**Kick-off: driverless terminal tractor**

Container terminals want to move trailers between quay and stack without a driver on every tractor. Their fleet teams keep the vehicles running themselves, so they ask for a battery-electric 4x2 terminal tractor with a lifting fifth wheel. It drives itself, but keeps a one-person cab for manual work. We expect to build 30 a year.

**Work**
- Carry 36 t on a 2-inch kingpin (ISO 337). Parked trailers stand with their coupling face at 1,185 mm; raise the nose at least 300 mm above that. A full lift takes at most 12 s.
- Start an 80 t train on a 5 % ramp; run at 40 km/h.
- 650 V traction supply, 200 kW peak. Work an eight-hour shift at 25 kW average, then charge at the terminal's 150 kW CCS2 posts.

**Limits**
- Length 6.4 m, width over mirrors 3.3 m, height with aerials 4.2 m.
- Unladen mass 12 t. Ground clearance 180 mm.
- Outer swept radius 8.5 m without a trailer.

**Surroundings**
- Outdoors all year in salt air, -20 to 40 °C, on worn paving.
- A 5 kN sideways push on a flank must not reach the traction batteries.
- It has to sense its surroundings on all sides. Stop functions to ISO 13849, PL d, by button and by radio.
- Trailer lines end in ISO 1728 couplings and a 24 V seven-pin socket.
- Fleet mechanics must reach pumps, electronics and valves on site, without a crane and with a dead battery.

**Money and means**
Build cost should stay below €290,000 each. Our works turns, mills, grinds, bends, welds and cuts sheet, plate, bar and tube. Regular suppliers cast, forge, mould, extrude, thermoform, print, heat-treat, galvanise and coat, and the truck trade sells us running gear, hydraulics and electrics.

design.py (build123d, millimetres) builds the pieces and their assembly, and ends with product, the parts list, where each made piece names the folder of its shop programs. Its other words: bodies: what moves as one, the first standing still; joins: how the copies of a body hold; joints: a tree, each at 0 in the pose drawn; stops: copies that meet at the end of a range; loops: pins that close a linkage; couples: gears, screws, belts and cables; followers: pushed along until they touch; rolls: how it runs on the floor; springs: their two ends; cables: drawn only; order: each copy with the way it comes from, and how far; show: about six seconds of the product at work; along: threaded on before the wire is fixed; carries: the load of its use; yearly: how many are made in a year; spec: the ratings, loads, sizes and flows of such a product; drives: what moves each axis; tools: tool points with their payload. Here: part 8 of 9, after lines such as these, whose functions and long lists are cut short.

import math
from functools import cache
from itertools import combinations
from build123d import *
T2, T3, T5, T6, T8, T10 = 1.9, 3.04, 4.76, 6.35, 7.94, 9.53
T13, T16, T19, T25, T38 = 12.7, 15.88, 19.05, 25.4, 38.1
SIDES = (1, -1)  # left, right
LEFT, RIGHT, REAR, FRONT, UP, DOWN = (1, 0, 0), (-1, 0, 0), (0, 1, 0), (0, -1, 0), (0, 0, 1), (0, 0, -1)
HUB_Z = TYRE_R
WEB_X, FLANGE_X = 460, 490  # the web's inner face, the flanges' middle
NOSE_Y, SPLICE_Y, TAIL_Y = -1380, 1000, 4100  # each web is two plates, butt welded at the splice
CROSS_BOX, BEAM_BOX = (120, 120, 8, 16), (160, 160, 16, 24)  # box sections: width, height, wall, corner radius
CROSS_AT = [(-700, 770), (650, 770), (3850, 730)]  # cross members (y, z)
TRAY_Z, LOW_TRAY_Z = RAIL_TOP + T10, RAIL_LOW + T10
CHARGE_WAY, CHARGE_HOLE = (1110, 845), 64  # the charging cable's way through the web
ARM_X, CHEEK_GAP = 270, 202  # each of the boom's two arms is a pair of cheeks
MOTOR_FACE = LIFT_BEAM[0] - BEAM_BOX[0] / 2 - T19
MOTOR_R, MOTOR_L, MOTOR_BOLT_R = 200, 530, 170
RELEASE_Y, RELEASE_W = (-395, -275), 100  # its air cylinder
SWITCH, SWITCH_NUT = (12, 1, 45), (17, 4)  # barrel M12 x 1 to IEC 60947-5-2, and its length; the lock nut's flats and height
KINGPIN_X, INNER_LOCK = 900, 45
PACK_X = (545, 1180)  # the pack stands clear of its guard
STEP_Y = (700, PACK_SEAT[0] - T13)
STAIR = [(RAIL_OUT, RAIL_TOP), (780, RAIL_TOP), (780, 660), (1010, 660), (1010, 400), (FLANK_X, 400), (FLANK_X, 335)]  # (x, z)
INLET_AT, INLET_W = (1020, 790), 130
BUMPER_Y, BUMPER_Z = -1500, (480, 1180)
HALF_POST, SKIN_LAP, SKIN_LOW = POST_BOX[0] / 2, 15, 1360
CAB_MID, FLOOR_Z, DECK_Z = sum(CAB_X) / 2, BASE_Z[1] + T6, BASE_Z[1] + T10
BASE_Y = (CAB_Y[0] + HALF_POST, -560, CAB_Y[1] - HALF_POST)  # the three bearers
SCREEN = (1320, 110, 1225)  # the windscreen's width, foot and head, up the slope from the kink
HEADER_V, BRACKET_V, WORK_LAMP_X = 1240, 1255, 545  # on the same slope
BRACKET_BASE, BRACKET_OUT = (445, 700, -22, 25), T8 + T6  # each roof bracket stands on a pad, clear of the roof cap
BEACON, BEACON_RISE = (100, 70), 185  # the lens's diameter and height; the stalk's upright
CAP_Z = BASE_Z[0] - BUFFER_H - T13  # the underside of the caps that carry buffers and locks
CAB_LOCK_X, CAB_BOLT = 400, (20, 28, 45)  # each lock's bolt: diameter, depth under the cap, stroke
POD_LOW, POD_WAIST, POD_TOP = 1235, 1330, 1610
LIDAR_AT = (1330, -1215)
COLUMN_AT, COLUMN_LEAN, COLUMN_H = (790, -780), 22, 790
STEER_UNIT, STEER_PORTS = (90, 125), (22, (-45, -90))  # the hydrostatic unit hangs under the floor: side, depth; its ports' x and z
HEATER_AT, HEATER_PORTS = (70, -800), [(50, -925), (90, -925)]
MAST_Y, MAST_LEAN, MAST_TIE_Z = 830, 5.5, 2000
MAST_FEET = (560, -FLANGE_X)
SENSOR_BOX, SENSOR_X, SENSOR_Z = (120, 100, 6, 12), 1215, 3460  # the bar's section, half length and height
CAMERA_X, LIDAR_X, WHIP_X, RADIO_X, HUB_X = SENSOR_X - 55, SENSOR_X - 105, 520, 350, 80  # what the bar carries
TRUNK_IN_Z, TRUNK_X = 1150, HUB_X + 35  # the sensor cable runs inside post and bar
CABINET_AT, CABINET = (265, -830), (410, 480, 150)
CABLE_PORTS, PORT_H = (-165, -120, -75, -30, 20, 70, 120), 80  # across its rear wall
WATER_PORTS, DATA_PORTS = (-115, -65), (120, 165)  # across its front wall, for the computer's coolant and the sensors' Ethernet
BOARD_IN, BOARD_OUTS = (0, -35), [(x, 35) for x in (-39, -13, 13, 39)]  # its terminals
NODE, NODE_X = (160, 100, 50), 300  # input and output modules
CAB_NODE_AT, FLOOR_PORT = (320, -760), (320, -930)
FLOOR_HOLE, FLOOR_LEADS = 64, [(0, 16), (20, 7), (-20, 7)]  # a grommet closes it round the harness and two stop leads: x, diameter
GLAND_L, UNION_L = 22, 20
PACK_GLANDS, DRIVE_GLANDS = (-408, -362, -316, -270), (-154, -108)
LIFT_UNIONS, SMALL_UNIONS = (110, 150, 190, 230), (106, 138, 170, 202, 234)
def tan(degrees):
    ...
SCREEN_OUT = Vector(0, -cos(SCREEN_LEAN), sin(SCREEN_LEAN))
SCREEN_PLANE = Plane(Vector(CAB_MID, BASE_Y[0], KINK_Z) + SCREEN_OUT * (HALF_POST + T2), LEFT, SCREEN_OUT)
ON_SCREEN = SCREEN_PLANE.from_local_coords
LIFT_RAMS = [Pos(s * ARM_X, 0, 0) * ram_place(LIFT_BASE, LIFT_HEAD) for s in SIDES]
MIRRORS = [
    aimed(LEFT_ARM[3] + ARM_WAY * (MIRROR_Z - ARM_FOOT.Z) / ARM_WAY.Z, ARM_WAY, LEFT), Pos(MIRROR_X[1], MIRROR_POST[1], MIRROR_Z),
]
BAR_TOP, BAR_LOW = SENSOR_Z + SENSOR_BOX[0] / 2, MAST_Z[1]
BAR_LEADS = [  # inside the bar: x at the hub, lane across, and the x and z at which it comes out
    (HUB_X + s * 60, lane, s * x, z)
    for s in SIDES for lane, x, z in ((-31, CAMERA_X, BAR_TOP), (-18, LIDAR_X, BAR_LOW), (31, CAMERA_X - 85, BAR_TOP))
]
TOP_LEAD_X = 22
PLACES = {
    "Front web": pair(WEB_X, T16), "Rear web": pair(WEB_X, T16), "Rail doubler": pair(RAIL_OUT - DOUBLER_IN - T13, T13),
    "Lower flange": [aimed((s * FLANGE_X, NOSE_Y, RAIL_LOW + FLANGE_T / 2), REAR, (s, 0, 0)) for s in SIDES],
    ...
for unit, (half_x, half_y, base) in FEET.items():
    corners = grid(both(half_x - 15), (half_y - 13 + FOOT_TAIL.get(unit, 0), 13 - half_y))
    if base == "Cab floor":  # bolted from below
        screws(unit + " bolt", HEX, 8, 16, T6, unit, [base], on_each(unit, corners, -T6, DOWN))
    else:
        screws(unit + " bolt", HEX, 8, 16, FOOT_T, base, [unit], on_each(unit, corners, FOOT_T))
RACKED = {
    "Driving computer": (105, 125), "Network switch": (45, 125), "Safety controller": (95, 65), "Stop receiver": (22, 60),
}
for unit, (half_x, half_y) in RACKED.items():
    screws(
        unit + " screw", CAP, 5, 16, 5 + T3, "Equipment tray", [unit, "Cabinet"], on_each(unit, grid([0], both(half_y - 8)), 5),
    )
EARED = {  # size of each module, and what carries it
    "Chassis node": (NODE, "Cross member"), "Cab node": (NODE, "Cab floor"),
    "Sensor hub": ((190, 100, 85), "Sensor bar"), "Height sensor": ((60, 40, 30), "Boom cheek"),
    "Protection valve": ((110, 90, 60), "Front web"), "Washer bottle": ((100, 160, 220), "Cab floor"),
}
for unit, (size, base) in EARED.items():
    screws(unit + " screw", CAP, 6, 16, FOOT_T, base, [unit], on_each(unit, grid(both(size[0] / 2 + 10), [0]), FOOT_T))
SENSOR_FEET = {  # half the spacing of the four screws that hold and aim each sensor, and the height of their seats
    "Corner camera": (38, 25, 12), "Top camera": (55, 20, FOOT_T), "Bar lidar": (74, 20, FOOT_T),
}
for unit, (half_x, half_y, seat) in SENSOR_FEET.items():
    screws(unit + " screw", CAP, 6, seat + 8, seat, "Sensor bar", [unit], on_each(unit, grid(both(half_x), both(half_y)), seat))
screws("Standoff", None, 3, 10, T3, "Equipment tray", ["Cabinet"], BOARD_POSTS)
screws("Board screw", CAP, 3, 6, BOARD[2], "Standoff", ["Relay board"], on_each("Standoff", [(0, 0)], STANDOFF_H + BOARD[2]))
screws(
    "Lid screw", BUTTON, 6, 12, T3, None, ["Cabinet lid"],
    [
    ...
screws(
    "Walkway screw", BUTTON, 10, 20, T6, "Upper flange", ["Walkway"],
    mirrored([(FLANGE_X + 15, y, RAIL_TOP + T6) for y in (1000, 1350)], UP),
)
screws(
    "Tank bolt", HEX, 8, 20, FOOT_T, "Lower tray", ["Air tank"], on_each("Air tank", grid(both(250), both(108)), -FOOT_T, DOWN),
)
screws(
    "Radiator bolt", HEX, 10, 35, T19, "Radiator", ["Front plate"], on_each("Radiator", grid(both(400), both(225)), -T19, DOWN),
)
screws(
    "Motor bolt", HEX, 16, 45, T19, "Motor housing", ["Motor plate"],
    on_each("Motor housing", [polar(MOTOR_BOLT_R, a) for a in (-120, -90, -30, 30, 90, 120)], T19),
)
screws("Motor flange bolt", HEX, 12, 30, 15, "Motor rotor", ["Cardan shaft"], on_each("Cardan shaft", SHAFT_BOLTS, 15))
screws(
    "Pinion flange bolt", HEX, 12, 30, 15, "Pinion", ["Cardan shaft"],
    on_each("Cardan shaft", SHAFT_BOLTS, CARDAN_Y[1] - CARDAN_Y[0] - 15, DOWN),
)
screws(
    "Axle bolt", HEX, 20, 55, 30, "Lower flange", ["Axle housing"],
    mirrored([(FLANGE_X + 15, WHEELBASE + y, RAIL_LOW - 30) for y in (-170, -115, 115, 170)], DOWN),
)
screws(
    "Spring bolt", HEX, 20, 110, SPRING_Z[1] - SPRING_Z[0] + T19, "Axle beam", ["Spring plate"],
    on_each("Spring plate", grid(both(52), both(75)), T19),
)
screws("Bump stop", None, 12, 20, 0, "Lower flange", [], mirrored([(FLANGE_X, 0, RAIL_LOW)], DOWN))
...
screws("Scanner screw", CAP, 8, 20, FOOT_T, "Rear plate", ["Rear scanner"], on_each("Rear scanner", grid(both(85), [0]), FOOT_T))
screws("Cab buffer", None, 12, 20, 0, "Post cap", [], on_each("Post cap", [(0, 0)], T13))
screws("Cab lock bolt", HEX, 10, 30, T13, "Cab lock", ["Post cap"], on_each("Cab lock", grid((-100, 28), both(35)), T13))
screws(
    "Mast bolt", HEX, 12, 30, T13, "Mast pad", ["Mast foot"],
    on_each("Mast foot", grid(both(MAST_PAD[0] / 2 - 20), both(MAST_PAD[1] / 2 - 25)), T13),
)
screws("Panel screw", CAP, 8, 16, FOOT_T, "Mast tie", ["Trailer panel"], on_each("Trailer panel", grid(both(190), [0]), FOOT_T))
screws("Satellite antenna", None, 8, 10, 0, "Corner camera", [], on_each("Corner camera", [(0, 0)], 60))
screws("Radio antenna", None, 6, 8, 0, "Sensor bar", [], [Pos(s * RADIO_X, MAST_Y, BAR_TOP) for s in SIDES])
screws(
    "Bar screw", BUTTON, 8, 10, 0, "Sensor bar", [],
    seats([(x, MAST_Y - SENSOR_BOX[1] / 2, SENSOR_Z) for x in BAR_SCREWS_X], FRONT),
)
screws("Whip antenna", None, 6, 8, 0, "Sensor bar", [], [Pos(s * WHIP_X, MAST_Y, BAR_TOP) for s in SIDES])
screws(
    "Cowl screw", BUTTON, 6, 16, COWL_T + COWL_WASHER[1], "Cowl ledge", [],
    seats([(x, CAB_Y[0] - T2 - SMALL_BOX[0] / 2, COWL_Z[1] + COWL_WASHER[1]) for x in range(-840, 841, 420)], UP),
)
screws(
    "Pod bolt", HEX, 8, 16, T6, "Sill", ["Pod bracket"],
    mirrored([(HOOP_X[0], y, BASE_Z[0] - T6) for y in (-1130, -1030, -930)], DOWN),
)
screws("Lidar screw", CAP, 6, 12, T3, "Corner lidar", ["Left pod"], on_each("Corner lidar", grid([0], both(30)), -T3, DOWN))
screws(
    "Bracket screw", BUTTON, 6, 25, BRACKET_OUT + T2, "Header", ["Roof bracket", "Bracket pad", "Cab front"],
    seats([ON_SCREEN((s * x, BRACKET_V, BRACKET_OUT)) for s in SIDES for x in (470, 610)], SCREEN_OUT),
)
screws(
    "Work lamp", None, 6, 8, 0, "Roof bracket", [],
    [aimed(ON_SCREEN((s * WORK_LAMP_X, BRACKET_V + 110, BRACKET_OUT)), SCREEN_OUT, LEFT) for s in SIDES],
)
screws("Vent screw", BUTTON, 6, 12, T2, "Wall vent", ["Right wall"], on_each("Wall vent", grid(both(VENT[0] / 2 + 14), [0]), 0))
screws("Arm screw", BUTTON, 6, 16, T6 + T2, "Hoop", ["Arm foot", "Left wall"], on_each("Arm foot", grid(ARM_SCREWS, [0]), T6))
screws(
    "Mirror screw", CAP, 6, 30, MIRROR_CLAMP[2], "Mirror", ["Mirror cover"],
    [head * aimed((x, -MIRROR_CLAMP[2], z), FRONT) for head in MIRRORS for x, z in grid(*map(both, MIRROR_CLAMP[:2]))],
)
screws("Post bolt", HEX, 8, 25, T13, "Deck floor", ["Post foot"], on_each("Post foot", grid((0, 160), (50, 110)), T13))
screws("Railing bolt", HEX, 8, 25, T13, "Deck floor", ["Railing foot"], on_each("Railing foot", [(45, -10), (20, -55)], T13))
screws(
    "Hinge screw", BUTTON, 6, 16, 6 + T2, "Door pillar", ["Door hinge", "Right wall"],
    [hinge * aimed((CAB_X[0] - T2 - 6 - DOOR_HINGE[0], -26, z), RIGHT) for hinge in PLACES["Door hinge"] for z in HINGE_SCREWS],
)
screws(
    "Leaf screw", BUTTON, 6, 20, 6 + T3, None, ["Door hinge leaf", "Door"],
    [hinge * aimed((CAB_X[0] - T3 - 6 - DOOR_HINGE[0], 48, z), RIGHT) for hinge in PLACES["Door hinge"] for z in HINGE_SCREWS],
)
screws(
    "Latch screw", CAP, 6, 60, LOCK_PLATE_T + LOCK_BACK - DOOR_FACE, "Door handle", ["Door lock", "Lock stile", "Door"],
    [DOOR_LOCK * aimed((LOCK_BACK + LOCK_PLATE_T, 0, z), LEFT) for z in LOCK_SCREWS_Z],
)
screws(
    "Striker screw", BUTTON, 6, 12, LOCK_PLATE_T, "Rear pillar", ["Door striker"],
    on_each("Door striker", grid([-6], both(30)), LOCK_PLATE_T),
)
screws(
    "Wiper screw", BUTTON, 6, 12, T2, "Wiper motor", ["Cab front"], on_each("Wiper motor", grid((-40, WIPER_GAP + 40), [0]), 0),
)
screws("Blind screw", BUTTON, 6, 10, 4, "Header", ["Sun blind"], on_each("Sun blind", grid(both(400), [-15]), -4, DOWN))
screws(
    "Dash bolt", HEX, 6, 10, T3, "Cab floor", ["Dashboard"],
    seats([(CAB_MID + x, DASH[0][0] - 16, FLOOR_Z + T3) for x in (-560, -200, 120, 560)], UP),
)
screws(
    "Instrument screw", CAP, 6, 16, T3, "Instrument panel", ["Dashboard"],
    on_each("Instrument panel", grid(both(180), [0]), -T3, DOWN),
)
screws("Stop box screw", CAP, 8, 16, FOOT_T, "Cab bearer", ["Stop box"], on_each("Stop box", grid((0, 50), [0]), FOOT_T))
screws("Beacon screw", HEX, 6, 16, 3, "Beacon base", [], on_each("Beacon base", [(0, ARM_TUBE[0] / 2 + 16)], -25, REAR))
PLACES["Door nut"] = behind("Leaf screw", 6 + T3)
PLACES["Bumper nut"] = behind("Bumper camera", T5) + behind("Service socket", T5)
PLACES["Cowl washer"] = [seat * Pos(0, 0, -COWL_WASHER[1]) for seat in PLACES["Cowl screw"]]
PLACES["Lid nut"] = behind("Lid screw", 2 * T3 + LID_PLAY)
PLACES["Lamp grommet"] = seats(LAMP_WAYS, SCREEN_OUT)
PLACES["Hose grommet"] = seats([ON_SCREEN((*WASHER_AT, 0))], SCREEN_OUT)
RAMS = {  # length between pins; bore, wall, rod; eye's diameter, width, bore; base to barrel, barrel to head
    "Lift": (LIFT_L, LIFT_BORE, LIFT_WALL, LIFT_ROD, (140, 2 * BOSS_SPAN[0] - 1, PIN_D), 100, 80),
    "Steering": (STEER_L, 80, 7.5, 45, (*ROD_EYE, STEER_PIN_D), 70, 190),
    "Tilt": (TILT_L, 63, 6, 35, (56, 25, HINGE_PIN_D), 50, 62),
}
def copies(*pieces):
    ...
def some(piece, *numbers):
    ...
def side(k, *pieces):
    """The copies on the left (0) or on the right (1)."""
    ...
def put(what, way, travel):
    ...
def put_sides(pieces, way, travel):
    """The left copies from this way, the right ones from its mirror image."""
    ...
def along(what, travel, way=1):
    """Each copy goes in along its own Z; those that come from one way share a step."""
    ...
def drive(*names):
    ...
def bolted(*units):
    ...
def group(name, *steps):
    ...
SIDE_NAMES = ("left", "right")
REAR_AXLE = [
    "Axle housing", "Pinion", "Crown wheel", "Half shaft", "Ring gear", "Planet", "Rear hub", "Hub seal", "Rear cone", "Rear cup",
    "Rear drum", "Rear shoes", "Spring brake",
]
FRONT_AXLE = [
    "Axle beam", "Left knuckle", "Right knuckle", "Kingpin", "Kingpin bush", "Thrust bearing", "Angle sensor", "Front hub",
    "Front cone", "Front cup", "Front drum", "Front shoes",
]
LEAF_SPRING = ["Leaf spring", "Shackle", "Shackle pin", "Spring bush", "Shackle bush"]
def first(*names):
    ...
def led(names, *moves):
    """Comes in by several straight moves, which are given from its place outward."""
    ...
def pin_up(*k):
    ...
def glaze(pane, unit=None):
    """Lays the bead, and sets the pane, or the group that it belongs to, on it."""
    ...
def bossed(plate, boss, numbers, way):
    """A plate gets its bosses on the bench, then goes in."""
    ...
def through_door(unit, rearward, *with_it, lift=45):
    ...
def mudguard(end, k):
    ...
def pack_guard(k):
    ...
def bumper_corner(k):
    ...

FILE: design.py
def pod(k):
    name, s = SIDE_NAMES[k], SIDES[k]
    lidar = put(side(k, "Corner lidar"), UP, 30) + drive(side(k, "Lidar screw"))
    return (
        group(f"{name} pod", first(f"{name.title()} pod"), put(side(k, "Pod bracket"), (-s, 0, 0), 50), lidar)
        + put(f"@{name} pod", (s, -1, 0), 200)
    )


FRAME_STEPS = [
    first("Lower flange-1", "Lower flange-2"), put("Lower tray", UP, 100), put("Spring hanger", DOWN, 50),
    put("Front web", UP, 50), put("Rear web", UP, 50), put("Cross member", UP, 300),
    group("pivot beam", first("Cross beam-1"), put("Pivot lug", REAR, 150), along("Pivot eye", 70)), put("@pivot beam", UP, 300),
    put("Tilt lug", DOWN, 100),
    put("Upper flange", UP, 50), put("Ramp", UP, 50), put("Beam hanger", DOWN, 50), put("Cross beam-2", DOWN, 250),
    put("Motor plate", FRONT, 100),
    *[bossed(f"Cylinder lug-{k}", "Frame boss", [k], REAR) for k in (1, 2, 3, 4)],
    put("Front plate", FRONT, 50), put("Rear gusset", DOWN, 50),
    put("Drawbar plate", DOWN, 60), put("Rear plate", REAR, 150), put("Tow jaw", FRONT, 50), put("Tow face", FRONT, 50),
    group("tow pin", first("Tow pin"), along("Tow handle", 100)), put("@tow pin", UP, 350),
    put_sides(["Pack bracket", "Step stringer", "Bumper arm", "Mudguard arm"], LEFT, 100), put("Stair", UP, 700),
    put("Cable duct", FRONT, 100), put_sides("Rail doubler", LEFT, 50),
    put("Mast pad", UP, 50), put("Damper bracket", UP, 50), put("Equipment tray", UP, 50), put("Cab post", UP, 50),
    put("Post cap", UP, 50), put("Bumper shelf", UP, 50), put("Frame lug", UP, 50), put("Hinge guard", FRONT, 30),
    along(some("Bush", 1, 2), 85), along("Edge grommet", 20), drive(some("Grease nipple", 1, 2), "Cab buffer", "Bump stop"),
    *[put(side(k, "Cab lock", "Cab bolt"), DOWN, 60) for k in (0, 1)], drive("Cab lock bolt"),
    put("Cab prop", UP, 100), along(some("Hinge pin", 5), 65), along(some("Circlip", 5), 12, -1),
    led(copies("Protection valve"), (60, 0, 0), (0, 0, -600)), led(copies("Protection valve screw"), (60, 0, 0), (0, 0, -600)),
    led(some("Chassis node", 1), (0, 12, 0), (0, 0, -600)), led(some("Chassis node", 2, 3), (0, 12, 0), (0, 0, 600)),
    led(some("Chassis node screw", 1, 2), (0, 20, 0), (0, 0, -600)),
    drive(some("Chassis node screw", 3, 4, 5, 6), "Tray earth bolt", "Drive earth bolt", "Pack earth bolt"),
]
AXLE_STEPS = [
    led(copies("Motor housing", "Motor stator", "Motor rotor", "Motor bearing", "Resolver"), (0, -115, 0), (0, 0, -700)),
    drive("Motor bolt"),
    put(copies(*REAR_AXLE), DOWN, 400), drive("Axle bolt"), put("Cardan shaft", UP, 600),
    *[led([bolt], (0, way * 32, 0), (math.copysign(40, seat.position.X), 0, 0), (0, way * 170, 0), (0, 0, -600))
      for name, way in (("Motor flange bolt", 1), ("Pinion flange bolt", -1)) for bolt, seat in zip(copies(name), PLACES[name])],
    group(
        "front axle", first(*copies(*FRONT_AXLE)), *[put(side(k, *LEAF_SPRING), UP, 100) for k in (0, 1)],
        put("Spring plate", UP, 50), drive("Spring bolt", "Damper"), put(some("Damper cushion", 1, 3), UP, 90),
        put(copies("Track rod", "Rod end", "Rod nut"), DOWN, 60), put(copies("Steering barrel", "Steering rod"), DOWN, 120),
        along("Steering pin", 125), along("Steering nut", 40),
    ),
    put("@front axle", DOWN, 550), along("Spring eye bolt", 135), along("Spring nut", 40), along(some("Damper cushion", 2, 4), 60),
    along("Damper nut", 30),
]
LIFT_STEPS = [
    group(
        "fifth wheel", first("Fifth wheel"), *[bossed(f"Trunnion lug-{k}", "Trunnion eye", [k], DOWN) for k in (1, 2)],
        put("Lock guide", DOWN, 50), along(some("Bush", 3, 4), 85), drive(some("Grease nipple", 3, 4)), put("Jaw pin", DOWN, 40),
        put("Jaw", DOWN, 60), put("Jaw stop", DOWN, 50),
        group("lock bar", first("Release barrel", "Release rod"), put("Lock bar", REAR, 30)), put("@lock bar", DOWN, 50),
        put("Lock cover", DOWN, 30), drive("Lock bolt", "Jaw post", "Cover post"), along("Plate switch", 25),
        along("Switch nut", 30), put("Jaw spring", DOWN, 40),
    ),
    group(
        "boom", first("Boom cheek-2"), along(some("Boom boss", 2, 4, 6), 100), put("Boom tie", RIGHT, 50),
        bossed("Boom cheek-4", "Boom boss", (8, 10, 12), RIGHT), put("Boom deck", UP, 50),
        bossed("Boom cheek-1", "Boom boss", (1, 3, 5), LEFT), bossed("Boom cheek-3", "Boom boss", (7, 9, 11), RIGHT),
        put("Boom belly", DOWN, 50),
        along("Height sensor", 30), drive("Height sensor screw"), put("@fifth wheel", UP, 300), pin_up(7, 8),
        put_sides(["Lift barrel", "Lift rod"], -Plane(LIFT_RAMS[0]).z_dir, 600), pin_up(5, 6),
    ),
    put("Horn pad", UP, 30), along("Pad sleeve", 20), drive("Pad screw"),
    put("@boom", (0, 0.35, 1), 900), pin_up(1, 2), pin_up(3, 4),
]
EQUIPMENT_STEPS = [
    put("Radiator", DOWN, 650), drive("Radiator bolt"), put("Air tank", DOWN, 300), drive("Tank bolt"),
    bolted("Inverter", "Brake modulator"), put("Walkway", UP, 50), drive("Walkway screw"),
    bolted("Buffer battery", "Compressor", "Power box", "Hydraulic pack", "Valve block", "Converter"),
    group("cabinet", first("Cabinet"), along("Lid nut", 10)), put("@cabinet", UP, 200), along("Grommet", 20),
    put(copies(*RACKED), UP, 200), drive(*[unit + " screw" for unit in RACKED], "Standoff"), put("Relay board", UP, 200),
    drive("Board screw"), group("lid", first("Cabinet lid"), put("Lid gasket", DOWN, 50)), put("@lid", UP, 60),
    drive("Lid screw"),
    put(copies("Tilt barrel", "Tilt rod"), Plane(PLACES["Tilt rod"][0]).z_dir, 800), along(some("Hinge pin", 3), 65),
    along(some("Circlip", 3), 12, -1),
    put_sides(["Battery case", "Battery controller", "Cold plate", "Cell module"], LEFT, 700), put_sides("Pack shim", LEFT, 750),
    *[
        led(
            [bolt], Plane(seat).z_dir * 37,
            (0, 0, -400) if abs(seat.position.X) < STAIR[1][0] else (math.copysign(500, seat.position.X), 0, 300),
        )
        for bolt, seat in zip(copies("Pack bolt"), PLACES["Pack bolt"])
    ],
    put("Skid plate", DOWN, 50), drive("Skid bolt"),
]
BODY_STEPS = [
    put("Pack cover", UP, 50), drive("Cover screw"), pack_guard(0), pack_guard(1), drive("Guard screw"),
    *[mudguard(end, k) for k in (0, 1) for end in ("Front", "Rear")], put("Mud flap", FRONT, 30), put("Flap strip", FRONT, 30),
    drive("Front guard bolt", "Flap bolt", "Rear guard screw", "Rear guard bolt"),
    along("Charge inlet", 50), drive("Inlet screw", "Inlet earth bolt"),
    along("Tail lamp", 50), drive("Tail lamp screw"), along("Rear scanner", 50), drive("Scanner screw"),
    group("bumper", first("Bumper centre"), drive("Bumper camera", "Service socket"), along("Bumper nut", 20)),
    put("@bumper", FRONT, 200), drive("Bumper screw", "Face screw"), bumper_corner(0), bumper_corner(1),
    drive("Corner screw", "Tab bolt"),
    group(
        "mast", first("Sensor bar"), along("Bar cap", 20), put(copies("Mast post", "Mast leg"), DOWN, 50),
        put("Mast tie", DOWN, 100), put("Mast foot", DOWN, 30), put(some("Mast haunch", 1, 3), FRONT, 20),
        put(some("Mast haunch", 2, 4), REAR, 20),
        *[along(unit, 30) + drive(unit + " screw") for unit in SENSOR_FEET],
        drive("Satellite antenna", "Radio antenna", "Whip antenna", "Bar screw"),
        along("Sensor hub", 30), along("Trailer panel", 30), drive("Sensor hub screw", "Panel screw"),
    ),
    put("@mast", UP, 100), drive("Mast bolt"),
]
CAB_STEPS = [
    first("Sill-1", "Sill-2", "Sill-3"), put(copies("Cab bearer", "Deck bearer"), UP, 100), put("Hinge arm", DOWN, 100),
    put(copies("Cab lug", "Apron", "Cab striker"), DOWN, 80), along("Prop bar", 110), along("Hinge bush", 30),
    put("Cab floor", UP, 50),
    put(copies("Rear pillar", "Door pillar"), UP, 50), put("Threshold", RIGHT, 80), put("Hoop", UP, 50), put("Header", UP, 150),
    put("Cab roof", (0, -0.5, 1), 100), put("Cab front", FRONT, 100), put("Left wall", LEFT, 50), put("Right wall", RIGHT, 50),
    put("Deck floor", UP, 50), put("Rear wall", REAR, 50),
    put("Skirt", RIGHT, 50), put("Skirt rail", UP, 50), put("Deck front", FRONT, 50), put("Cowl ledge", FRONT, 50),
    put("Floor grommet", UP, 20), along("Hose grommet", 15),
    led(copies("Wall vent"), (120, 0, 0), (0, 650, 0), (-400, 0, 0)), drive("Vent screw"),
    led(copies("Wiper motor", "Wiper spindle"), -SCREEN_OUT * 60, (0, 200, 500), (0, -800, 0)), drive("Wiper screw"),
    group(
        "dashboard", first("Dashboard"), along("Instrument panel", 30), drive("Instrument screw"), along("Dash stop", 60),
        along("Stop nut", 45, -1),
    ),
    led(["@dashboard"], (0, 200, 0), (0, 0, 640), (0, -700, 0)), drive("Dash bolt"),
    through_door("Steering column", 650, "Steering wheel", lift=STEER_UNIT[1] + 45), through_door("Pedals", 900),
    led(copies("Cab node"), (0, 0, 45), (0, 800, 0), (-1000, 0, 0)), drive("Cab node screw"),
    through_door("Seat", 105), through_door("Joystick console", 300),
    led(copies("Cab heater"), (0, 0, 15), (0, 300, 0), (0, 0, 30), (0, 550, 0), (-HEATER_AT[0] - 600, 0, 0)),
    drive("Cab heater bolt"),
    led(copies("Washer bottle"), (0, 0, 300), (-200, 0, 0), (0, 600, 0), (-600, 0, 0)), drive("Washer bottle screw"),
    led(copies("Sun blind"), -SCREEN_OUT * 20, -SCREEN_PLANE.y_dir * 300, SCREEN_OUT * 300), drive("Blind screw"),
    group(
        "left window", first("Left pane"), put(["Hatch seal-1", "Window rail-1"], RIGHT, 30), put("Window buffer", UP, 30),
        put("Sliding light", UP, 1000), put("Window rail-2", UP, 350), put("Window pull", RIGHT, 30),
    ),
    glaze("Windscreen"), glaze("Left pane", "@left window"), glaze("Quarter pane"),
    [{"put": ["Roof bead-1"], "in_place": "poured"}], along("Roof cap", 50),
    put(copies("Wiper arm", "Wiper blade"), SCREEN_OUT, 50), put("Cowl", (0, -1, 1), 150), along("Cowl washer", 10),
    drive("Cowl screw"),
    group(
        "door", first("Door"), put(copies("Door stile", "Lock stile"), LEFT, 50), put("Door rail", LEFT, 50), glaze("Door pane"),
        *[put(list(unit), RIGHT, 40) for unit in zip(copies("Door hinge"), copies("Door hinge leaf"))],
        drive("Leaf screw"), along("Door nut", 20),
    ),
    put("Door striker", RIGHT, 100), drive("Striker screw"), put("Door seal", RIGHT, 60),
    put("@door", RIGHT, 100), drive("Hinge screw"),
    led(copies("Door lock", "Door pawl"), (0, -40, 0), (200, 0, 0), (0, 0, 600), (0, 800, 0)),
    put(copies("Door handle", "Door button"), RIGHT, 110),
    led(copies("Latch screw"), (250, 0, 0), (0, 0, 600), (0, 800, 0)), glaze("Rear pane"),
    group(
        "left mirror", first("Left mirror arm"), put("Roof bracket-1", -SCREEN_OUT, 30), put("Arm foot", RIGHT, 30),
        put("Arm gusset-1", -SCREEN_PLANE.y_dir, 30),
    ),
    put("Bracket pad", SCREEN_OUT, 20), put("@left mirror", (1, -1, 0.3), 80),
    group("beacon", first("Roof bracket-2"), put("Beacon stalk", SCREEN_OUT, 30)), put("@beacon", SCREEN_OUT, 50),
    drive("Bracket screw", "Arm screw"), along("Lamp grommet", 95), drive("Work lamp"),
    put(copies("Beacon base", "Beacon lens"), UP, 60), drive("Beacon screw"),
    group(
        "mirror post", first("Post foot"), put("Mirror post", UP, 50), put("Post gusset", LEFT, 50),
        put("Right mirror arm", RIGHT, 50), put("Arm gusset-2", DOWN, 30), put("Post plug", UP, 30),
    ),
    put("@mirror post", UP, 250), drive("Post bolt"),
    *[put(side(k, "Mirror", "Mirror glass"), Plane(MIRRORS[k]).y_dir, 40) for k in (0, 1)],
    *[put(side(k, "Mirror cover"), -Plane(MIRRORS[k]).y_dir, 40) for k in (0, 1)], drive("Mirror screw"),
    group("railing", first("Railing"), put("Railing post", RIGHT, 60), put("Railing stub", RIGHT, 30), put("Railing foot", DOWN, 30)),
    put("@railing", UP, 250),
    led(copies("Railing bolt"), (0, 0, 27), (100, -60, 0), (0, 0, 1000)),
    pod(0), pod(1), drive("Pod bolt"), put_sides(["Stop box", "Stop button"], REAR, 50), drive("Stop box screw"),
]
LAST_STEPS = [
    group("cab", *CAB_STEPS),
    [{**put("@cab", UP, 2400)[0], "aside": {f"Cab bolt-{k + 1}": [-s * CAB_BOLT[2], 0, 0] for k, s in enumerate(SIDES)}}],
    along(some("Hinge pin", 1, 2, 4), 65),
    along(some("Circlip", 1, 2, 4), 12, -1),
    put_sides(["Front rim", "Front tyre"], LEFT, 400),
    *[put(some("Rear rim", k) + some("Rear tyre", k), (SIDES[k > 2], 0, 0), 600) for k in (1, 2, 3, 4)], along("Wheel nut", 40),
]
ORDER = [step for steps in FRAME_STEPS + AXLE_STEPS + LIFT_STEPS + EQUIPMENT_STEPS + BODY_STEPS + LAST_STEPS for step in steps]

ORANGE, CABLE, HOSE, AIR, WATER = "#e8701a rubber", "black rubber", "#202124 rubber", "#2c5fa8 plastic", "#3a4a5c rubber"
EARTH, STOP, DATA = "#7fb52a rubber", "#f2c114 rubber", "#1f7a4d rubber"
BEND = 3.2  # bend radius, in diameters
LOW_RUN, HIGH_RUN, CAB_RUN, FLOOR_RUN, PORT_Z = 675, 870, 1272, FLOOR_Z + 28, TRAY_Z + T3 + PORT_H


def run(d, finish, *way):
    """A cable or hose through corner points, each corner rounded. A body's name says what carries the points after it."""
    body, corners = "chassis", []
    for item in way:
        if isinstance(item, str):
            body = item
        else:
            corners.append((body, Vector(item)))
    ways = [(b - a).normalized() for (_, a), (_, b) in zip(corners, corners[1:])]
    points = [(*corners[0], ways[0])]
    for (body, corner), a, b in zip(corners[1:], ways, ways[1:]):
        back = BEND * d * tan(a.get_angle(b) / 2)
        points += [(body, corner - a * back, a), (body, corner + b * back, b)]
    return {
        "d": d, "finish": finish,
        "through": [[body, list(at), list(way)] for body, at, way in [*points, (*corners[-1], ways[-1])]],
    }


def at(piece, *point, copy=0):
    """A point of a piece, where its copy stands."""
    return (PLACES[piece][copy] * Pos(*point)).position


def from_cabinet(port, z, inside=-656, beside=0):
    """Out through a grommet and down through the tray."""
    x = CABINET_AT[0] + CABLE_PORTS[port] + beside
    return (x, inside, PORT_Z), (x, -535, PORT_Z), (x, -535, z)


def stop_lead(k, z, *way):
    """Both channels of the stop circuit, from one of the relay board's terminals; two leads share a grommet."""
    return run(7, STOP, at("Relay board", *BOARD_OUTS[k], 14), *from_cabinet(4 + k // 2, z, -640, k % 2 * 9 - 4.5), *way)


def to_cab(x, y):
    """Forward under the tray, in a slack loop near the tilt axis, and back under the cab as far as y."""
    return (x, -1195, HIGH_RUN), (x, -1195, 1150), "cab", (x, y, 1150)


def to_steering_unit(x, side, row):
    """Under the cab's floor, to one of the four ports."""
    lane, port, z = -1015 - 15 * side, COLUMN_AT[0] + side * STEER_PORTS[0], FLOOR_Z + STEER_PORTS[1][row]
    return *to_cab(x, lane), (x, lane, z), (port, lane, z), (port, COLUMN_AT[1] - STEER_UNIT[0] / 2, z)


def from_switch(port, beside, y):
    """Ethernet and 24 V in one sheath, forward out of the cabinet as far as y; two leads share a grommet."""
    x = CABINET_AT[0] + DATA_PORTS[port] + beside
    return [(x, v, PORT_Z) for v in (at("Network switch", 0, 16 - RACKED["Network switch"][1], 0).Y, y)]


def data_lead(port, beside, y, z, *way):
    """From the network switch, and up or down to this height."""
    start, corner = from_switch(port, beside, y)
    return run(9, DATA, start, corner, (*corner[:2], z), *way)


def ram_port(piece, copy, x):
    """Comes along a cylinder to its port block."""
    _, bore, wall, _, _, start, _ = RAMS[piece.split()[0]]
    return [at(piece, x, -0.625 * bore - wall, start + z, copy=copy) for z in (-15, 60)]


def in_bar(port, lane, x, z):
    """From the sensor hub inside the bar, and out into the foot of a sensor or on up to a satellite antenna."""
    way = [(port, MAST_Y + lane, BAR_LOW), (port, MAST_Y + lane, SENSOR_Z), (x, MAST_Y + lane, SENSOR_Z)]
    if abs(x) in (CAMERA_X, LIDAR_X):
        return run(7, CABLE, *way, (x, MAST_Y + lane, z))
    return run(7, CABLE, *way, (x, MAST_Y + lane, z + 75), (math.copysign(CAMERA_X - 14, x), MAST_Y + 5, z + 75))


def round_bar(s, x, face):
    """From the rim of an antenna's foot, over the bar's front (-1) or rear (1) face, to the sensor hub."""
    top, low, y, hub = BAR_TOP + 5, BAR_LOW - 55, MAST_Y + face * 62, HUB_X + s * EARED["Sensor hub"][0][0] / 2
    return run(
        7, CABLE, (s * x, MAST_Y, top), (s * (x - 35), MAST_Y, top), (s * (x - 35), y, top), (s * (x - 35), y, low),
        (hub + s * 45, y, low), (hub + s * 20, MAST_Y + face * 35, low), (hub, MAST_Y + face * 35, low),
    )


def under_cab(beside, d, *way):
    """From the cab module down through the floor's grommet."""
    x, y = FLOOR_PORT[0] + beside, FLOOR_PORT[1]
    return run(d, CABLE, "cab", (x, CAB_NODE_AT[1] - NODE[1] / 2, FLOOR_RUN), (x, y, FLOOR_RUN), (x, y, CAB_RUN), *way)


def behind_dash(x, *way):
    return run(
        7, CABLE, "cab", (x, CAB_NODE_AT[1], FLOOR_Z + NODE[2]), (x, CAB_NODE_AT[1], 1490), (x, -1100, 1490), (x, -1100, 1700),
        *way,
    )


def up_pillar(s):
    u = SCREEN[0] / 2 - 27
    return [
        ON_SCREEN(p)
        for p in (
            (s * u, 20, -55), (s * u, 1130, -55), (s * u, BRACKET_V - 60, -125), (s * WORK_LAMP_X, BRACKET_V, -125),
            (s * WORK_LAMP_X, BRACKET_V, BRACKET_OUT + 39), (s * WORK_LAMP_X, BRACKET_V + 65, BRACKET_OUT + 39),
        )
    ]


# Supply rails
#   650 V: two packs, 200 A each on 70 mm2, to the power box (contactors, precharge, fuses). From there the inverter (400 A peak,
#     95 mm2, three phases to the motor), the hydraulic pack (46 A), the compressor (8 A), the converter (5 A) and the thermal
#     module (16 A); the charge inlet feeds it with 230 A. Both poles float; every 650 V housing has its own strap to an earth
#     bolt on the frame.
#   24 V: the converter (125 A on 35 mm2) and two buffer batteries in series with a terminal fuse; every branch is fused in the
#     safety controller. Each black cable carries both poles, and its bus or signal.
#   Plugs, ring lugs and cable clips are left out
# Drivers and inputs
#   network switch: gigabit Ethernet to the driving computer. Green leads with Ethernet and 24 V go to both corner lidars, the
#     bumper camera and the rear scanner, and the mast's trunk to the sensor hub; no lidar or camera lies on the CAN bus
#   front module: headlamps, service socket, thermal module with its fans and pumps, steering angle sensor
#   middle module: inverter (which reads the resolver), both pack controllers, charge controller, brake modulator, height sensor,
#     kingpin and lock switches, trailer socket, and the valve block, whose bus goes on to the hydraulic pack, the power box and
#     the compressor. The cab locks' switches end at the valve block; traction is refused until both are shut
#   rear module: tail lamps.  Sensor hub: cameras, lidars and antennas of the mast
#   cab module: instruments, joystick, pedals, heater, wiper, washer, work lamps, beacon
# Stop circuit, category 3: the three stop buttons lie in series in two loops, which pass through the cab module's terminals on
#   cores of their own. The safety controller tests these and the radio stop's two contacts with different pulses, and its two
#   safe outputs each hold one force-guided relay of the relay board. It latches a stop until the reset button is pressed, and
#   only resets if the relays' break contacts show that both have dropped.
#   Four yellow leads each carry both channels, and either channel alone stops: at the inverter its two safe torque off inputs,
#   in the power box the plus and minus contactors of the traction branch, at the brake modulator the two valves in series that
#   keep the spring brakes filled, at the valve block the two stop valves of lift and tilt. The pump runs on, for the steering.
POWER_BOX_Y, VALVE_Y, INVERTER_Y, TERMINAL_Y = 342 + GLAND_L, (208, 372 + UNION_L), (798, 1202), MOTOR_FACE - 480
NODE_Y = [y + CROSS_BOX[0] / 2 + NODE[2] for y, _ in CROSS_AT]
DUCT_Y, RADIATOR_Y = STEP_Y[1] - HALF_POST, NOSE_Y + 70
HIGH_VOLTAGE = [
    *[
        run(
            20, ORANGE, (-PACK_X[0], y, 520), (x, y, 520), (x, y, LOW_RUN), (x, 530, LOW_RUN), (port, 530, 1000),
            (port, POWER_BOX_Y, 1000),
        )
        for x, y, port in zip((-422, -396), (1560, 1600), PACK_GLANDS)
    ],
    *[
        run(
            20, ORANGE, (PACK_X[0], y, 520), (x, y, 520), (x, y, LOW_RUN), (x, turn, LOW_RUN), (port, turn, LOW_RUN),
            (port, turn, 1000), (port, POWER_BOX_Y, 1000),
        )
        for x, y, turn, port in zip((422, 396), (1560, 1600), (462, 488), PACK_GLANDS[2:])
    ],
    *[
        run(22, ORANGE, (x, POWER_BOX_Y, 1000), (x, 535, 1000), (x, 535, LOW_RUN + 15), (x, INVERTER_Y[0], LOW_RUN + 15))
        for x in DRIVE_GLANDS
    ],
    *[
        run(22, ORANGE, (x, INVERTER_Y[1], LOW_RUN), (x, 1500, LOW_RUN), (x, 1640, 750), (x, TERMINAL_Y, 750))
        for x in (-45, 0, 45)
    ],
    run(  # from the inlet through its duct, under stair and walkway, and up under the cab
        30, ORANGE, (958, DUCT_Y, INLET_AT[1] + 5), (620, DUCT_Y, INLET_AT[1] + 5), (620, CHARGE_WAY[0], CHARGE_WAY[1] + 5),
        (-190, CHARGE_WAY[0], CHARGE_WAY[1] + 5), (-190, 480, 865), (-190, 480, 1070), (-190, POWER_BOX_Y, 1070),
    ),
    run(16, ORANGE, (-130, -2, 955), (-130, -70, 955), (110, -70, 955), (110, -70, TRAY_Z + 150), (180, -70, TRAY_Z + 150)),
    run(12, ORANGE, (-330, -2, TRAY_Z + 120), (-330, -150, TRAY_Z + 120)),
    run(12, ORANGE, (-115, POWER_BOX_Y, 1075), (-115, 450, 1085), (330, 450, 1085), (330, 392, 1085)),
    run(
        12, ORANGE, (-105, -2, 975), (-105, -400, 975), (-215, -580, 975), (-215, -1160, 975), (-215, -1160, 1135),
        (-215, RADIATOR_Y, 1135),
    ),
]
EARTH_STRAPS = [  # thermal module, charge inlet, power box, compressor, hydraulic pack, converter, inverter, motor, packs
    run(6, EARTH, (-380, RADIATOR_Y, 1100), (-380, -1080, 1100), at("Tray earth bolt", 0, 0, 5.3, copy=2)),
    run(8, EARTH, *[at("Charge inlet", x, -50, 45) for x in (62, 105)], *[at("Inlet earth bolt", 0, 0, z) for z in (45, 5.3)]),
    run(8, EARTH, (-120, -2, TRAY_Z + 45), (-120, -130, TRAY_Z + 45), at("Tray earth bolt", 0, 0, 5.3)),
    run(6, EARTH, (-160, -150, TRAY_Z + 4), (-126, -133, TRAY_Z + 4)),
    run(8, EARTH, (270, 95, TRAY_Z + 70), (270, 152, TRAY_Z + 70), at("Tray earth bolt", 0, 0, 5.3, copy=1)),
    run(6, EARTH, (340, 188, TRAY_Z + 35), (340, 150, TRAY_Z + 35), (300, 152, TRAY_Z + 4), (277, 152, TRAY_Z + 4)),
    run(10, EARTH, (-100, INVERTER_Y[1], LOW_RUN), (-100, 1400, LOW_RUN), at("Drive earth bolt", 0, 0, 5.3)),
    run(
        10, EARTH, (-85, MOTOR_FACE - MOTOR_L, 645), (-85, 1520, 645), (-100, 1460, LOW_TRAY_Z + 5.2),
        (-100, 1407, LOW_TRAY_Z + 5.2),
    ),
    *[run(10, EARTH, *[at("Pack earth bolt", 0, 0, z, copy=k) for z in (5.3, PACK_X[0] - WEB_X - T19)]) for k in (0, 1)],
]
LOW_VOLTAGE = [
    *[
        run(
            10, finish, (100, -656, PORT_Z + up), (100, y, PORT_Z + up), (x, y, PORT_Z + up), (x, y, TRAY_Z + 215),
            (x, -656, TRAY_Z + 215),
        )
        for finish, x, y, up in (("#c0281e rubber", -35, -550, 5.2), (CABLE, -395, -545, -5.2))
    ],
    run(10, CABLE, (-256, -665, TRAY_Z + 215), (-174, -665, TRAY_Z + 215)),
    run(
        19, CABLE, *from_cabinet(1, HIGH_RUN), (145, 100, HIGH_RUN), (260, 235, 840), (400, 400, 840), (400, 520, 840),
        (400, 520, 1000), (400, 392, 1000),
    ),
    run(
        16, CABLE, *from_cabinet(2, HIGH_RUN), (190, -780, 895), (FLOOR_PORT[0], -950, 895), *to_cab(*FLOOR_PORT),
        (*FLOOR_PORT, FLOOR_RUN + 50), (FLOOR_PORT[0], CAB_NODE_AT[1] - NODE[1] / 2, FLOOR_RUN + 5),
    ),
    run(14, CABLE, *from_cabinet(3, 790), (235, NODE_Y[0], 790)),

    stop_lead(
        0, 895, (280, -300, 895), (220, -210, 795), (-120, 140, 795), (-232, 300, 895), (-232, 470, 895), (-232, 470, 980),
        (-232, POWER_BOX_Y, 980),
    ),
    stop_lead(1, 908, (289, 475, 908), (289, 475, 1045), (225, 475, 1045), (225, VALVE_Y[1] - UNION_L, 1045)),
    stop_lead(2, 908, (320, 380, 908), (320, 540, 760), (170, 540, 690), (170, INVERTER_Y[0], 690)),
    stop_lead(3, 895, (305, -420, 895), (305, 60, 780), (-330, 230, 780), (-330, 400, 720), (-345, 570, 700), (-330, 908, 695)),
    run(8, CABLE, at("Safety controller", 95, -8, 70), at("Safety controller", 175, -8, 70), at("Relay board", *BOARD_IN, 14)),
    run(8, CABLE, at("Safety controller", 0, -49, 50), at("Driving computer", -5, 109, 50)),
    run(7, DATA, at("Driving computer", 105, 0, 50), at("Network switch", -45, 0, 50)),
    run(
        8, CABLE, *[at("Safety controller", x, -35, 65) for x in (95, 155)], *[at("Network switch", x, 60, 65) for x in (-90, -45)],
    ),
    run(6, STOP, *[at("Stop receiver", 0, y, 40) for y in (-44, -97)], *[at("Safety controller", 65, y, 40) for y in (-72, -49)]),
    # the receiver's aerial lead breaks out of the mast's trunk
    run(6, CABLE, at("Stop receiver", -47, 0, PORT_H), *[at("Stop receiver", 0, 0, z) for z in (PORT_H, 55)]),
    run(
        16, CABLE, *from_cabinet(6, HIGH_RUN, -801), (385, -300, HIGH_RUN), (365, 0, HIGH_RUN), (365, 655, HIGH_RUN),
        (365, 655, 1050),
        *[
            (x, MAST_Y, z)
            for x, z in (
                (365, TRUNK_IN_Z), (MAST_FEET[0], TRUNK_IN_Z), (MAST_FEET[0], SENSOR_Z), (TRUNK_X, SENSOR_Z), (TRUNK_X, BAR_LOW),
            )
        ],
    ),
    # the chassis bus, and what hangs on its modules
    run(
        12, CABLE, (340, NODE_Y[0], 800), (340, -450, 800), (340, -300, HIGH_RUN), (340, NODE_Y[1] - 25, HIGH_RUN),
        (340, NODE_Y[1] - 25, 820),
    ),
    run(
        12, CABLE, (365, NODE_Y[1], 740), (365, 860, 740), (449, 1000, 740), (449, 1200, 658), (449, 4025, 658), (350, 4025, 740),
        (350, NODE_Y[2], 740),
    ),
    *[
        run(
            9, CABLE, (x, -615, 720), (x, -615, 585), (x, -1050, 585), (s * 900, -1050, 585),
            at("Lamp housing", 0, 0, -170, copy=k), at("Lamp housing", 0, 0, -90, copy=k),
        )
        for k, s, x in ((0, 1, 370), (1, -1, 230))
    ],
    run(
        8, CABLE, (335, -615, 720), (335, -615, 572), (335, -1100, 572), (590, -1100, 572), (590, -1440, 572), (590, -1440, 1060),
        (-302, -1440, 1060), (-302, BUMPER_Y, 1060),
    ),
    run(10, CABLE, (250, -615, 720), (250, -615, 680), (250, -900, 680), (0, -1100, 690), (0, RADIATOR_Y, 690)),
    run(
        7, CABLE, (370, NODE_Y[0], 785), (370, -365, 785), (660, -365, 785), (720, -60, 740), "left knuckle", (KINGPIN_X, 0, 730),
        at("Angle sensor", 0, 0, 165),
    ),
    run(9, CABLE, (235, NODE_Y[1], 750), (235, 850, 750), (200, 850, 750)),
    run(8, CABLE, (110, INVERTER_Y[1], LOW_RUN), (110, 1560, LOW_RUN), (50, 1560, HUB_Z), (50, MOTOR_FACE - MOTOR_L - 35, HUB_Z)),
    run(
        8, CABLE, (305, NODE_Y[1], 735), (305, 1150, 735), (305, 1250, 640), (305, 1520, 640), (305, 1520, 570),
        (PACK_X[0], 1520, 570),
    ),
    run(8, CABLE, (PACK_X[0], 1640, 440), (-PACK_X[0], 1640, 440)),
    run(8, CABLE, (250, NODE_Y[1], 805), (250, 960, 805), (-330, 960, 805), (-330, 960, LOW_TRAY_Z + 120)),
    run(
        10, CABLE, (262, NODE_Y[1] - 25, 820), (262, NODE_Y[1] - 25, 890), (262, 480, 890), (262, 480, 1025),
        (270, 330, 1025), (250, 300, 1025),
    ),
    run(8, CABLE, (215, VALVE_Y[0], 1050), (215, 95, 1050)), run(8, CABLE, (90, 330, 1030), (-90, 330, 1030)),
    run(8, CABLE, (-290, -2, TRAY_Z + 120), (-290, -150, TRAY_Z + 120)),
    run(
        8, CABLE, (958, DUCT_Y, INLET_AT[1] - 20), (560, DUCT_Y, INLET_AT[1] - 20), (560, CHARGE_WAY[0], CHARGE_WAY[1] - 20),
        (345, CHARGE_WAY[0], CHARGE_WAY[1] - 20), (345, NODE_Y[1], 790),
    ),
    *[
        run(
            6, CABLE, at("Cab lock", -135, s * 20, -20, copy=k), (x, BASE_Y[2] + 20, CAP_Z - 20), (x, 420, CAP_Z - 20),
            (x, 420, 1055), (x, 372, 1055),
        )
        for k, s, x in ((0, 1, 200), (1, -1, 100))
    ],
    run(
        8, CABLE, (270, NODE_Y[1], 735), (270, 1150, 735), (190, 1230, 700), (96, 1290, 700), (96, 1500, 700), "boom",
        (80, 1640, 830), *[at("Height sensor", 0, 0, z) for z in (70, 30)],
    ),
    *[
        run(
            6, CABLE, (x + 160, NODE_Y[1], 770), (x + 160, 1100, 770), (x + 100, 1230, 700), (x, 1500, 700), "boom",
            (x, 1700, 750), (x, 2800, 750), (x, 2950, 650), (x, 3080, 800), "fifth wheel",
            *[at("Plate switch", 0, 0, SWITCH[2] + z, copy=k) - (0, y, 0) for y, z in ((70, 25), (0, 25), (0, 0))],
        )
        for k, x in enumerate((132, 120))
    ],
    run(
        12, CABLE, (290, NODE_Y[1] - 25, 820), (290, NODE_Y[1] - 25, 890), (290, 640, 890), (290, 640, 1100),
        (25, MAST_Y + 88, 1600), at("Trailer panel", 25, 22, 40),
    ),
    *[
        run(
            8, CABLE, (x, NODE_Y[2], 700), (x, 4050, 700), (x, 4050, 560), (s * 580, 4050, 560), (s * 580, 4050, 495),
            (s * 580, 4145, 495), (s * 880, 4145, 495),
        )
        for s, x in ((1, 370), (-1, 230))
    ],
    # mast
    run(7, CABLE, (TOP_LEAD_X, MAST_Y, BAR_LOW), (TOP_LEAD_X, MAST_Y, BAR_TOP)), *[in_bar(*lead) for lead in BAR_LEADS],
    *[round_bar(s, x, face) for s in SIDES for x, face in ((RADIO_X - 45, -1), (WHIP_X - 26, 1))],
    # cab
    run(10, CABLE, "cab", at("Cab node", -80, 0, 28), at("Cab heater", 130, 40, 28)),
    run(6, CABLE, "cab", at("Cab node", -50, 50, 28), at("Washer bottle", 0, -80, 28)),
    run(7, CABLE, "cab", at("Cab node", 80, -35, 28), (425, -795, FLOOR_RUN), (460, -830, FLOOR_RUN), at("Pedals", -75, 10, 28)),
    run(7, CABLE, "cab", at("Cab node", 60, 50, 28), at("Joystick console", -20, -120, 28)),
    behind_dash(342, *[at("Instrument panel", 0, 0, z) for z in (-130, 0)]),
    behind_dash(320, *[at("Dash stop", 0, 0, z) for z in (-130, -45)]),
    behind_dash(309, *[at("Wiper motor", x, 0, -22) for x in (-150, -55)]),
    *[behind_dash(x, (CAB_MID + s * (SCREEN[0] / 2 - 27), -1110, 1720), *up_pillar(s)) for s, x in ((1, 331), (-1, 298))],
    run(
        7, CABLE, "cab", *[at("Work lamp", 0, y, 52, copy=1) for y in (46, 120)],
        *[at("Beacon base", x, 0, 40) for x in (105, BEACON[0] / 2)],
    ),
    *[
        under_cab(
            *FLOOR_LEADS[k + 1], (s * 600, -640, CAB_RUN), (s * 1000, -640, CAB_RUN), (s * 1000, 575, CAB_RUN),
            *[at("Stop box", u, 0, 42, copy=k) for u in (-70, 90)],
        )
        for k, s in enumerate(SIDES)
    ],
]
ETHERNET = [
    *[  # in a slack loop near the tilt axis, and under the cab to the corner lidars
        data_lead(
            0, 5 * s, -1215, 1150, "cab", (x, -1060, 1150), (x, -1060, CAB_RUN), (s * 1270, -870, CAB_RUN), (s * 1270, -870, 1345),
            (s * LIDAR_AT[0], LIDAR_AT[1], 1400), (s * LIDAR_AT[0], LIDAR_AT[1], POD_TOP),
        )
        for s in SIDES for x in [CABINET_AT[0] + DATA_PORTS[0] + 5 * s]
    ],
    # round the front plate to the bumper camera
    data_lead(1, -5, -1150, 560, (602, -1150, 560), (602, -1440, 560), (602, -1440, 1110), (14, -1440, 1110), (14, BUMPER_Y, 1110)),
    data_lead(  # inside the left rail to the rear scanner
        1, 5, -1130, 860, (449, -1000, 860), (449, 800, 860), (449, 1000, 775), (449, 1230, 680), (449, 3600, 680),
        (433, 3740, 660), (433, 3990, 660), (0, 3990, 640), (0, TAIL_Y + T19, 640),
    ),
]
OIL = [
    run(28, HOSE, (235, 95, 1020), (235, VALVE_Y[0], 1012)), run(32, HOSE, (170, -200, 970), (170, VALVE_Y[0], 970)),
    *[
        run(
            21, HOSE, (port, VALVE_Y[1], 1000), *[(u, y, 1000) for u in (port, -x)[:k + 1]], (s * x, 560, LOW_RUN),
            (s * x, 1560, LOW_RUN), (s * x + s * 30, 1700, 520), (s * x + s * 30, MOTOR_FACE - 60, 535),
            f"{SIDE_NAMES[k]} lift barrel", *ram_port("Lift barrel", k, s * (x + 30 - ARM_X)),
        )
        for (k, s, x, y), port in zip(((1, -1, 222, 570), (1, -1, 250, 595), (0, 1, 222, 570), (0, 1, 250, 570)), LIFT_UNIONS)
    ],
    *[
        run(
            14, HOSE, (port, VALVE_Y[1], 955), (port, 475, 955), (port, 475, 740), (160 + z, 130, 615), (160 + z, -153, 615),
            "steering barrel", *[at("Steering barrel", x, -57, z) for x in (150, 20)],
        )
        for port, z in zip(SMALL_UNIONS[3:], (142, 166))
    ],
    # to the steering unit: pressure and return, then its two working lines, which join the cylinder's in the valve block
    *[
        run(
            14, HOSE, (port, VALVE_Y[1], 955), (port, 475, 955), (port, 475, 850), (port - 50, -600, 862), (x, -1000, HIGH_RUN),
            *to_steering_unit(x, side, row),
        )
        for port, (x, side, row) in zip(SMALL_UNIONS, ((298, 1, 1), (342, -1, 0)))
    ],
    *[
        run(
            14, HOSE, (SMALL_UNIONS[2], VALVE_Y[1], port), (SMALL_UNIONS[2], y, port), (SMALL_UNIONS[2], y, low),
            (lane, -450, low), (lane, -600, 845), (x, -1000, 845), *to_steering_unit(x, side, row),
        )
        for port, y, low, lane, x, side, row in ((955, 475, 845, 110, 277, 1, 0), (1045, 510, 818, 130, 363, -1, 1))
    ],
    *[
        run(
            10, HOSE, (90, y, z), (52, y, z), (52, down, z), (52, down, 850), "tilt barrel",
            *[at("Tilt barrel", x, -45, along) for x in (52, 15.8)],
        )
        for y, z, down, along in ((230, 985, -255, 120), (260, 1005, -280, 140))
    ],
    *[
        run(
            8, HOSE, at("Cab lock", -135, -s * 10, -40, copy=k), (x, BASE_Y[2] - 10, CAP_Z - 40), (x, 435, CAP_Z - 100),
            (x, 420, 1040), (x, 372, 1040),
        )
        for k, s, x in ((0, 1, 145), (1, -1, 120))
    ],
]
AIR_LINES = [  # the protection valve fills each tank by itself: front brakes, rear brakes, and park brake with trailer
    run(12, AIR, (-162, -220, 1055), (-70, -220, 1055), (-70, 475, 1055), (-70, 475, 810), (-150, 330, 810), (-400, 330, 810)),
    *[
        run(12, AIR, (-424, port, 735), (-424, port, z), (-424, y, z), (-370, y, z))
        for port, y, z in ((300, 850, 470), (330, 1100, 490), (360, 1350, 510))
    ],
    run(12, AIR, (-295, 850, 591), (-318, 1000, 600), (-318, 1236, 595), (-318, 1236, 675), (-318, 1092, 675)),
    run(12, AIR, (-290, 1195, 490), (-290, 1236, 490), (-340, 1236, 600), (-340, 1236, 700), (-340, 1092, 700)),
    run(12, AIR, (-295, 1350, 591), (-362, 1255, 595), (-362, 1255, 735), (-345, 1092, 735)),
    run(  # four tubes in one sheath: supply and signal of the foot valve's two circuits
        20, AIR, (-330, 925, LOW_TRAY_Z + 120), (-330, 925, 855), (-330, 620, 855), (-339, 520, 855), (-339, -1195, 855),
        (-339, -1195, 1200), "cab", (-339, COLUMN_AT[1] - 60, 1200), *[at("Pedals", 0, 0, z) for z in (1200 - FLOOR_Z, 0)],
    ),
    *[
        run(
            12, AIR, (x, 908, 695), (x, 570, 695), (x, 450, 755), (x, 170, 755), (x, 80, 785), (x, -335, 785),
            (s * 660, -335, 785), (s * 690, -125, 645), f"{name} knuckle", (s * 780, -125, 650), (s * (KINGPIN_X - 70), -125, 645),
        )
        for s, name, x in ((1, "left", -290), (-1, "right", -370))
    ],
    # to the rear brake chambers: service line, and park line
    *[
        run(
            12, AIR, (-365, 1092, z), (-365, 1150, z), (-449, 1300, z), (-449, y - 165, z), (x, y, z), (x, y, 465),
            (-555, y, 465),
        )
        for x, y, z in ((-400, 3665, 658), (-370, 3635, 700))
    ],
    *[
        run(12, AIR, (-555, y, z), (-450, y, z), (-300, 3780, z), (300, 3780, z), (450, 3665, z), (555, 3665, z))
        for y, z in ((3695, 465), (3665, 435))
    ],
    run(
        8, AIR, (-300, 1092, 720), (-300, 1225, 720), (-125, 1235, 700), (-125, 1500, 700), "boom", (-125, 1700, 750),
        (-125, 2720, 750), (-60, 2830, 660), "fifth wheel", *[at("Release barrel", 0, RELEASE_Y[0] + y, 17) for y in (-75, 0)],
    ),
    *[
        run(
            12, finish, (x, 1040, LOW_TRAY_Z + 120), (x, 1040, 860), (x, 660, 860), (x, 660, 1100), (to, MAST_Y + 88, 1600),
            at("Trailer panel", to, 22, 40),
        )
        for finish, x, to in (("#c0281e plastic", -350, -125), ("#f2c114 plastic", -310, -75))
    ],
]
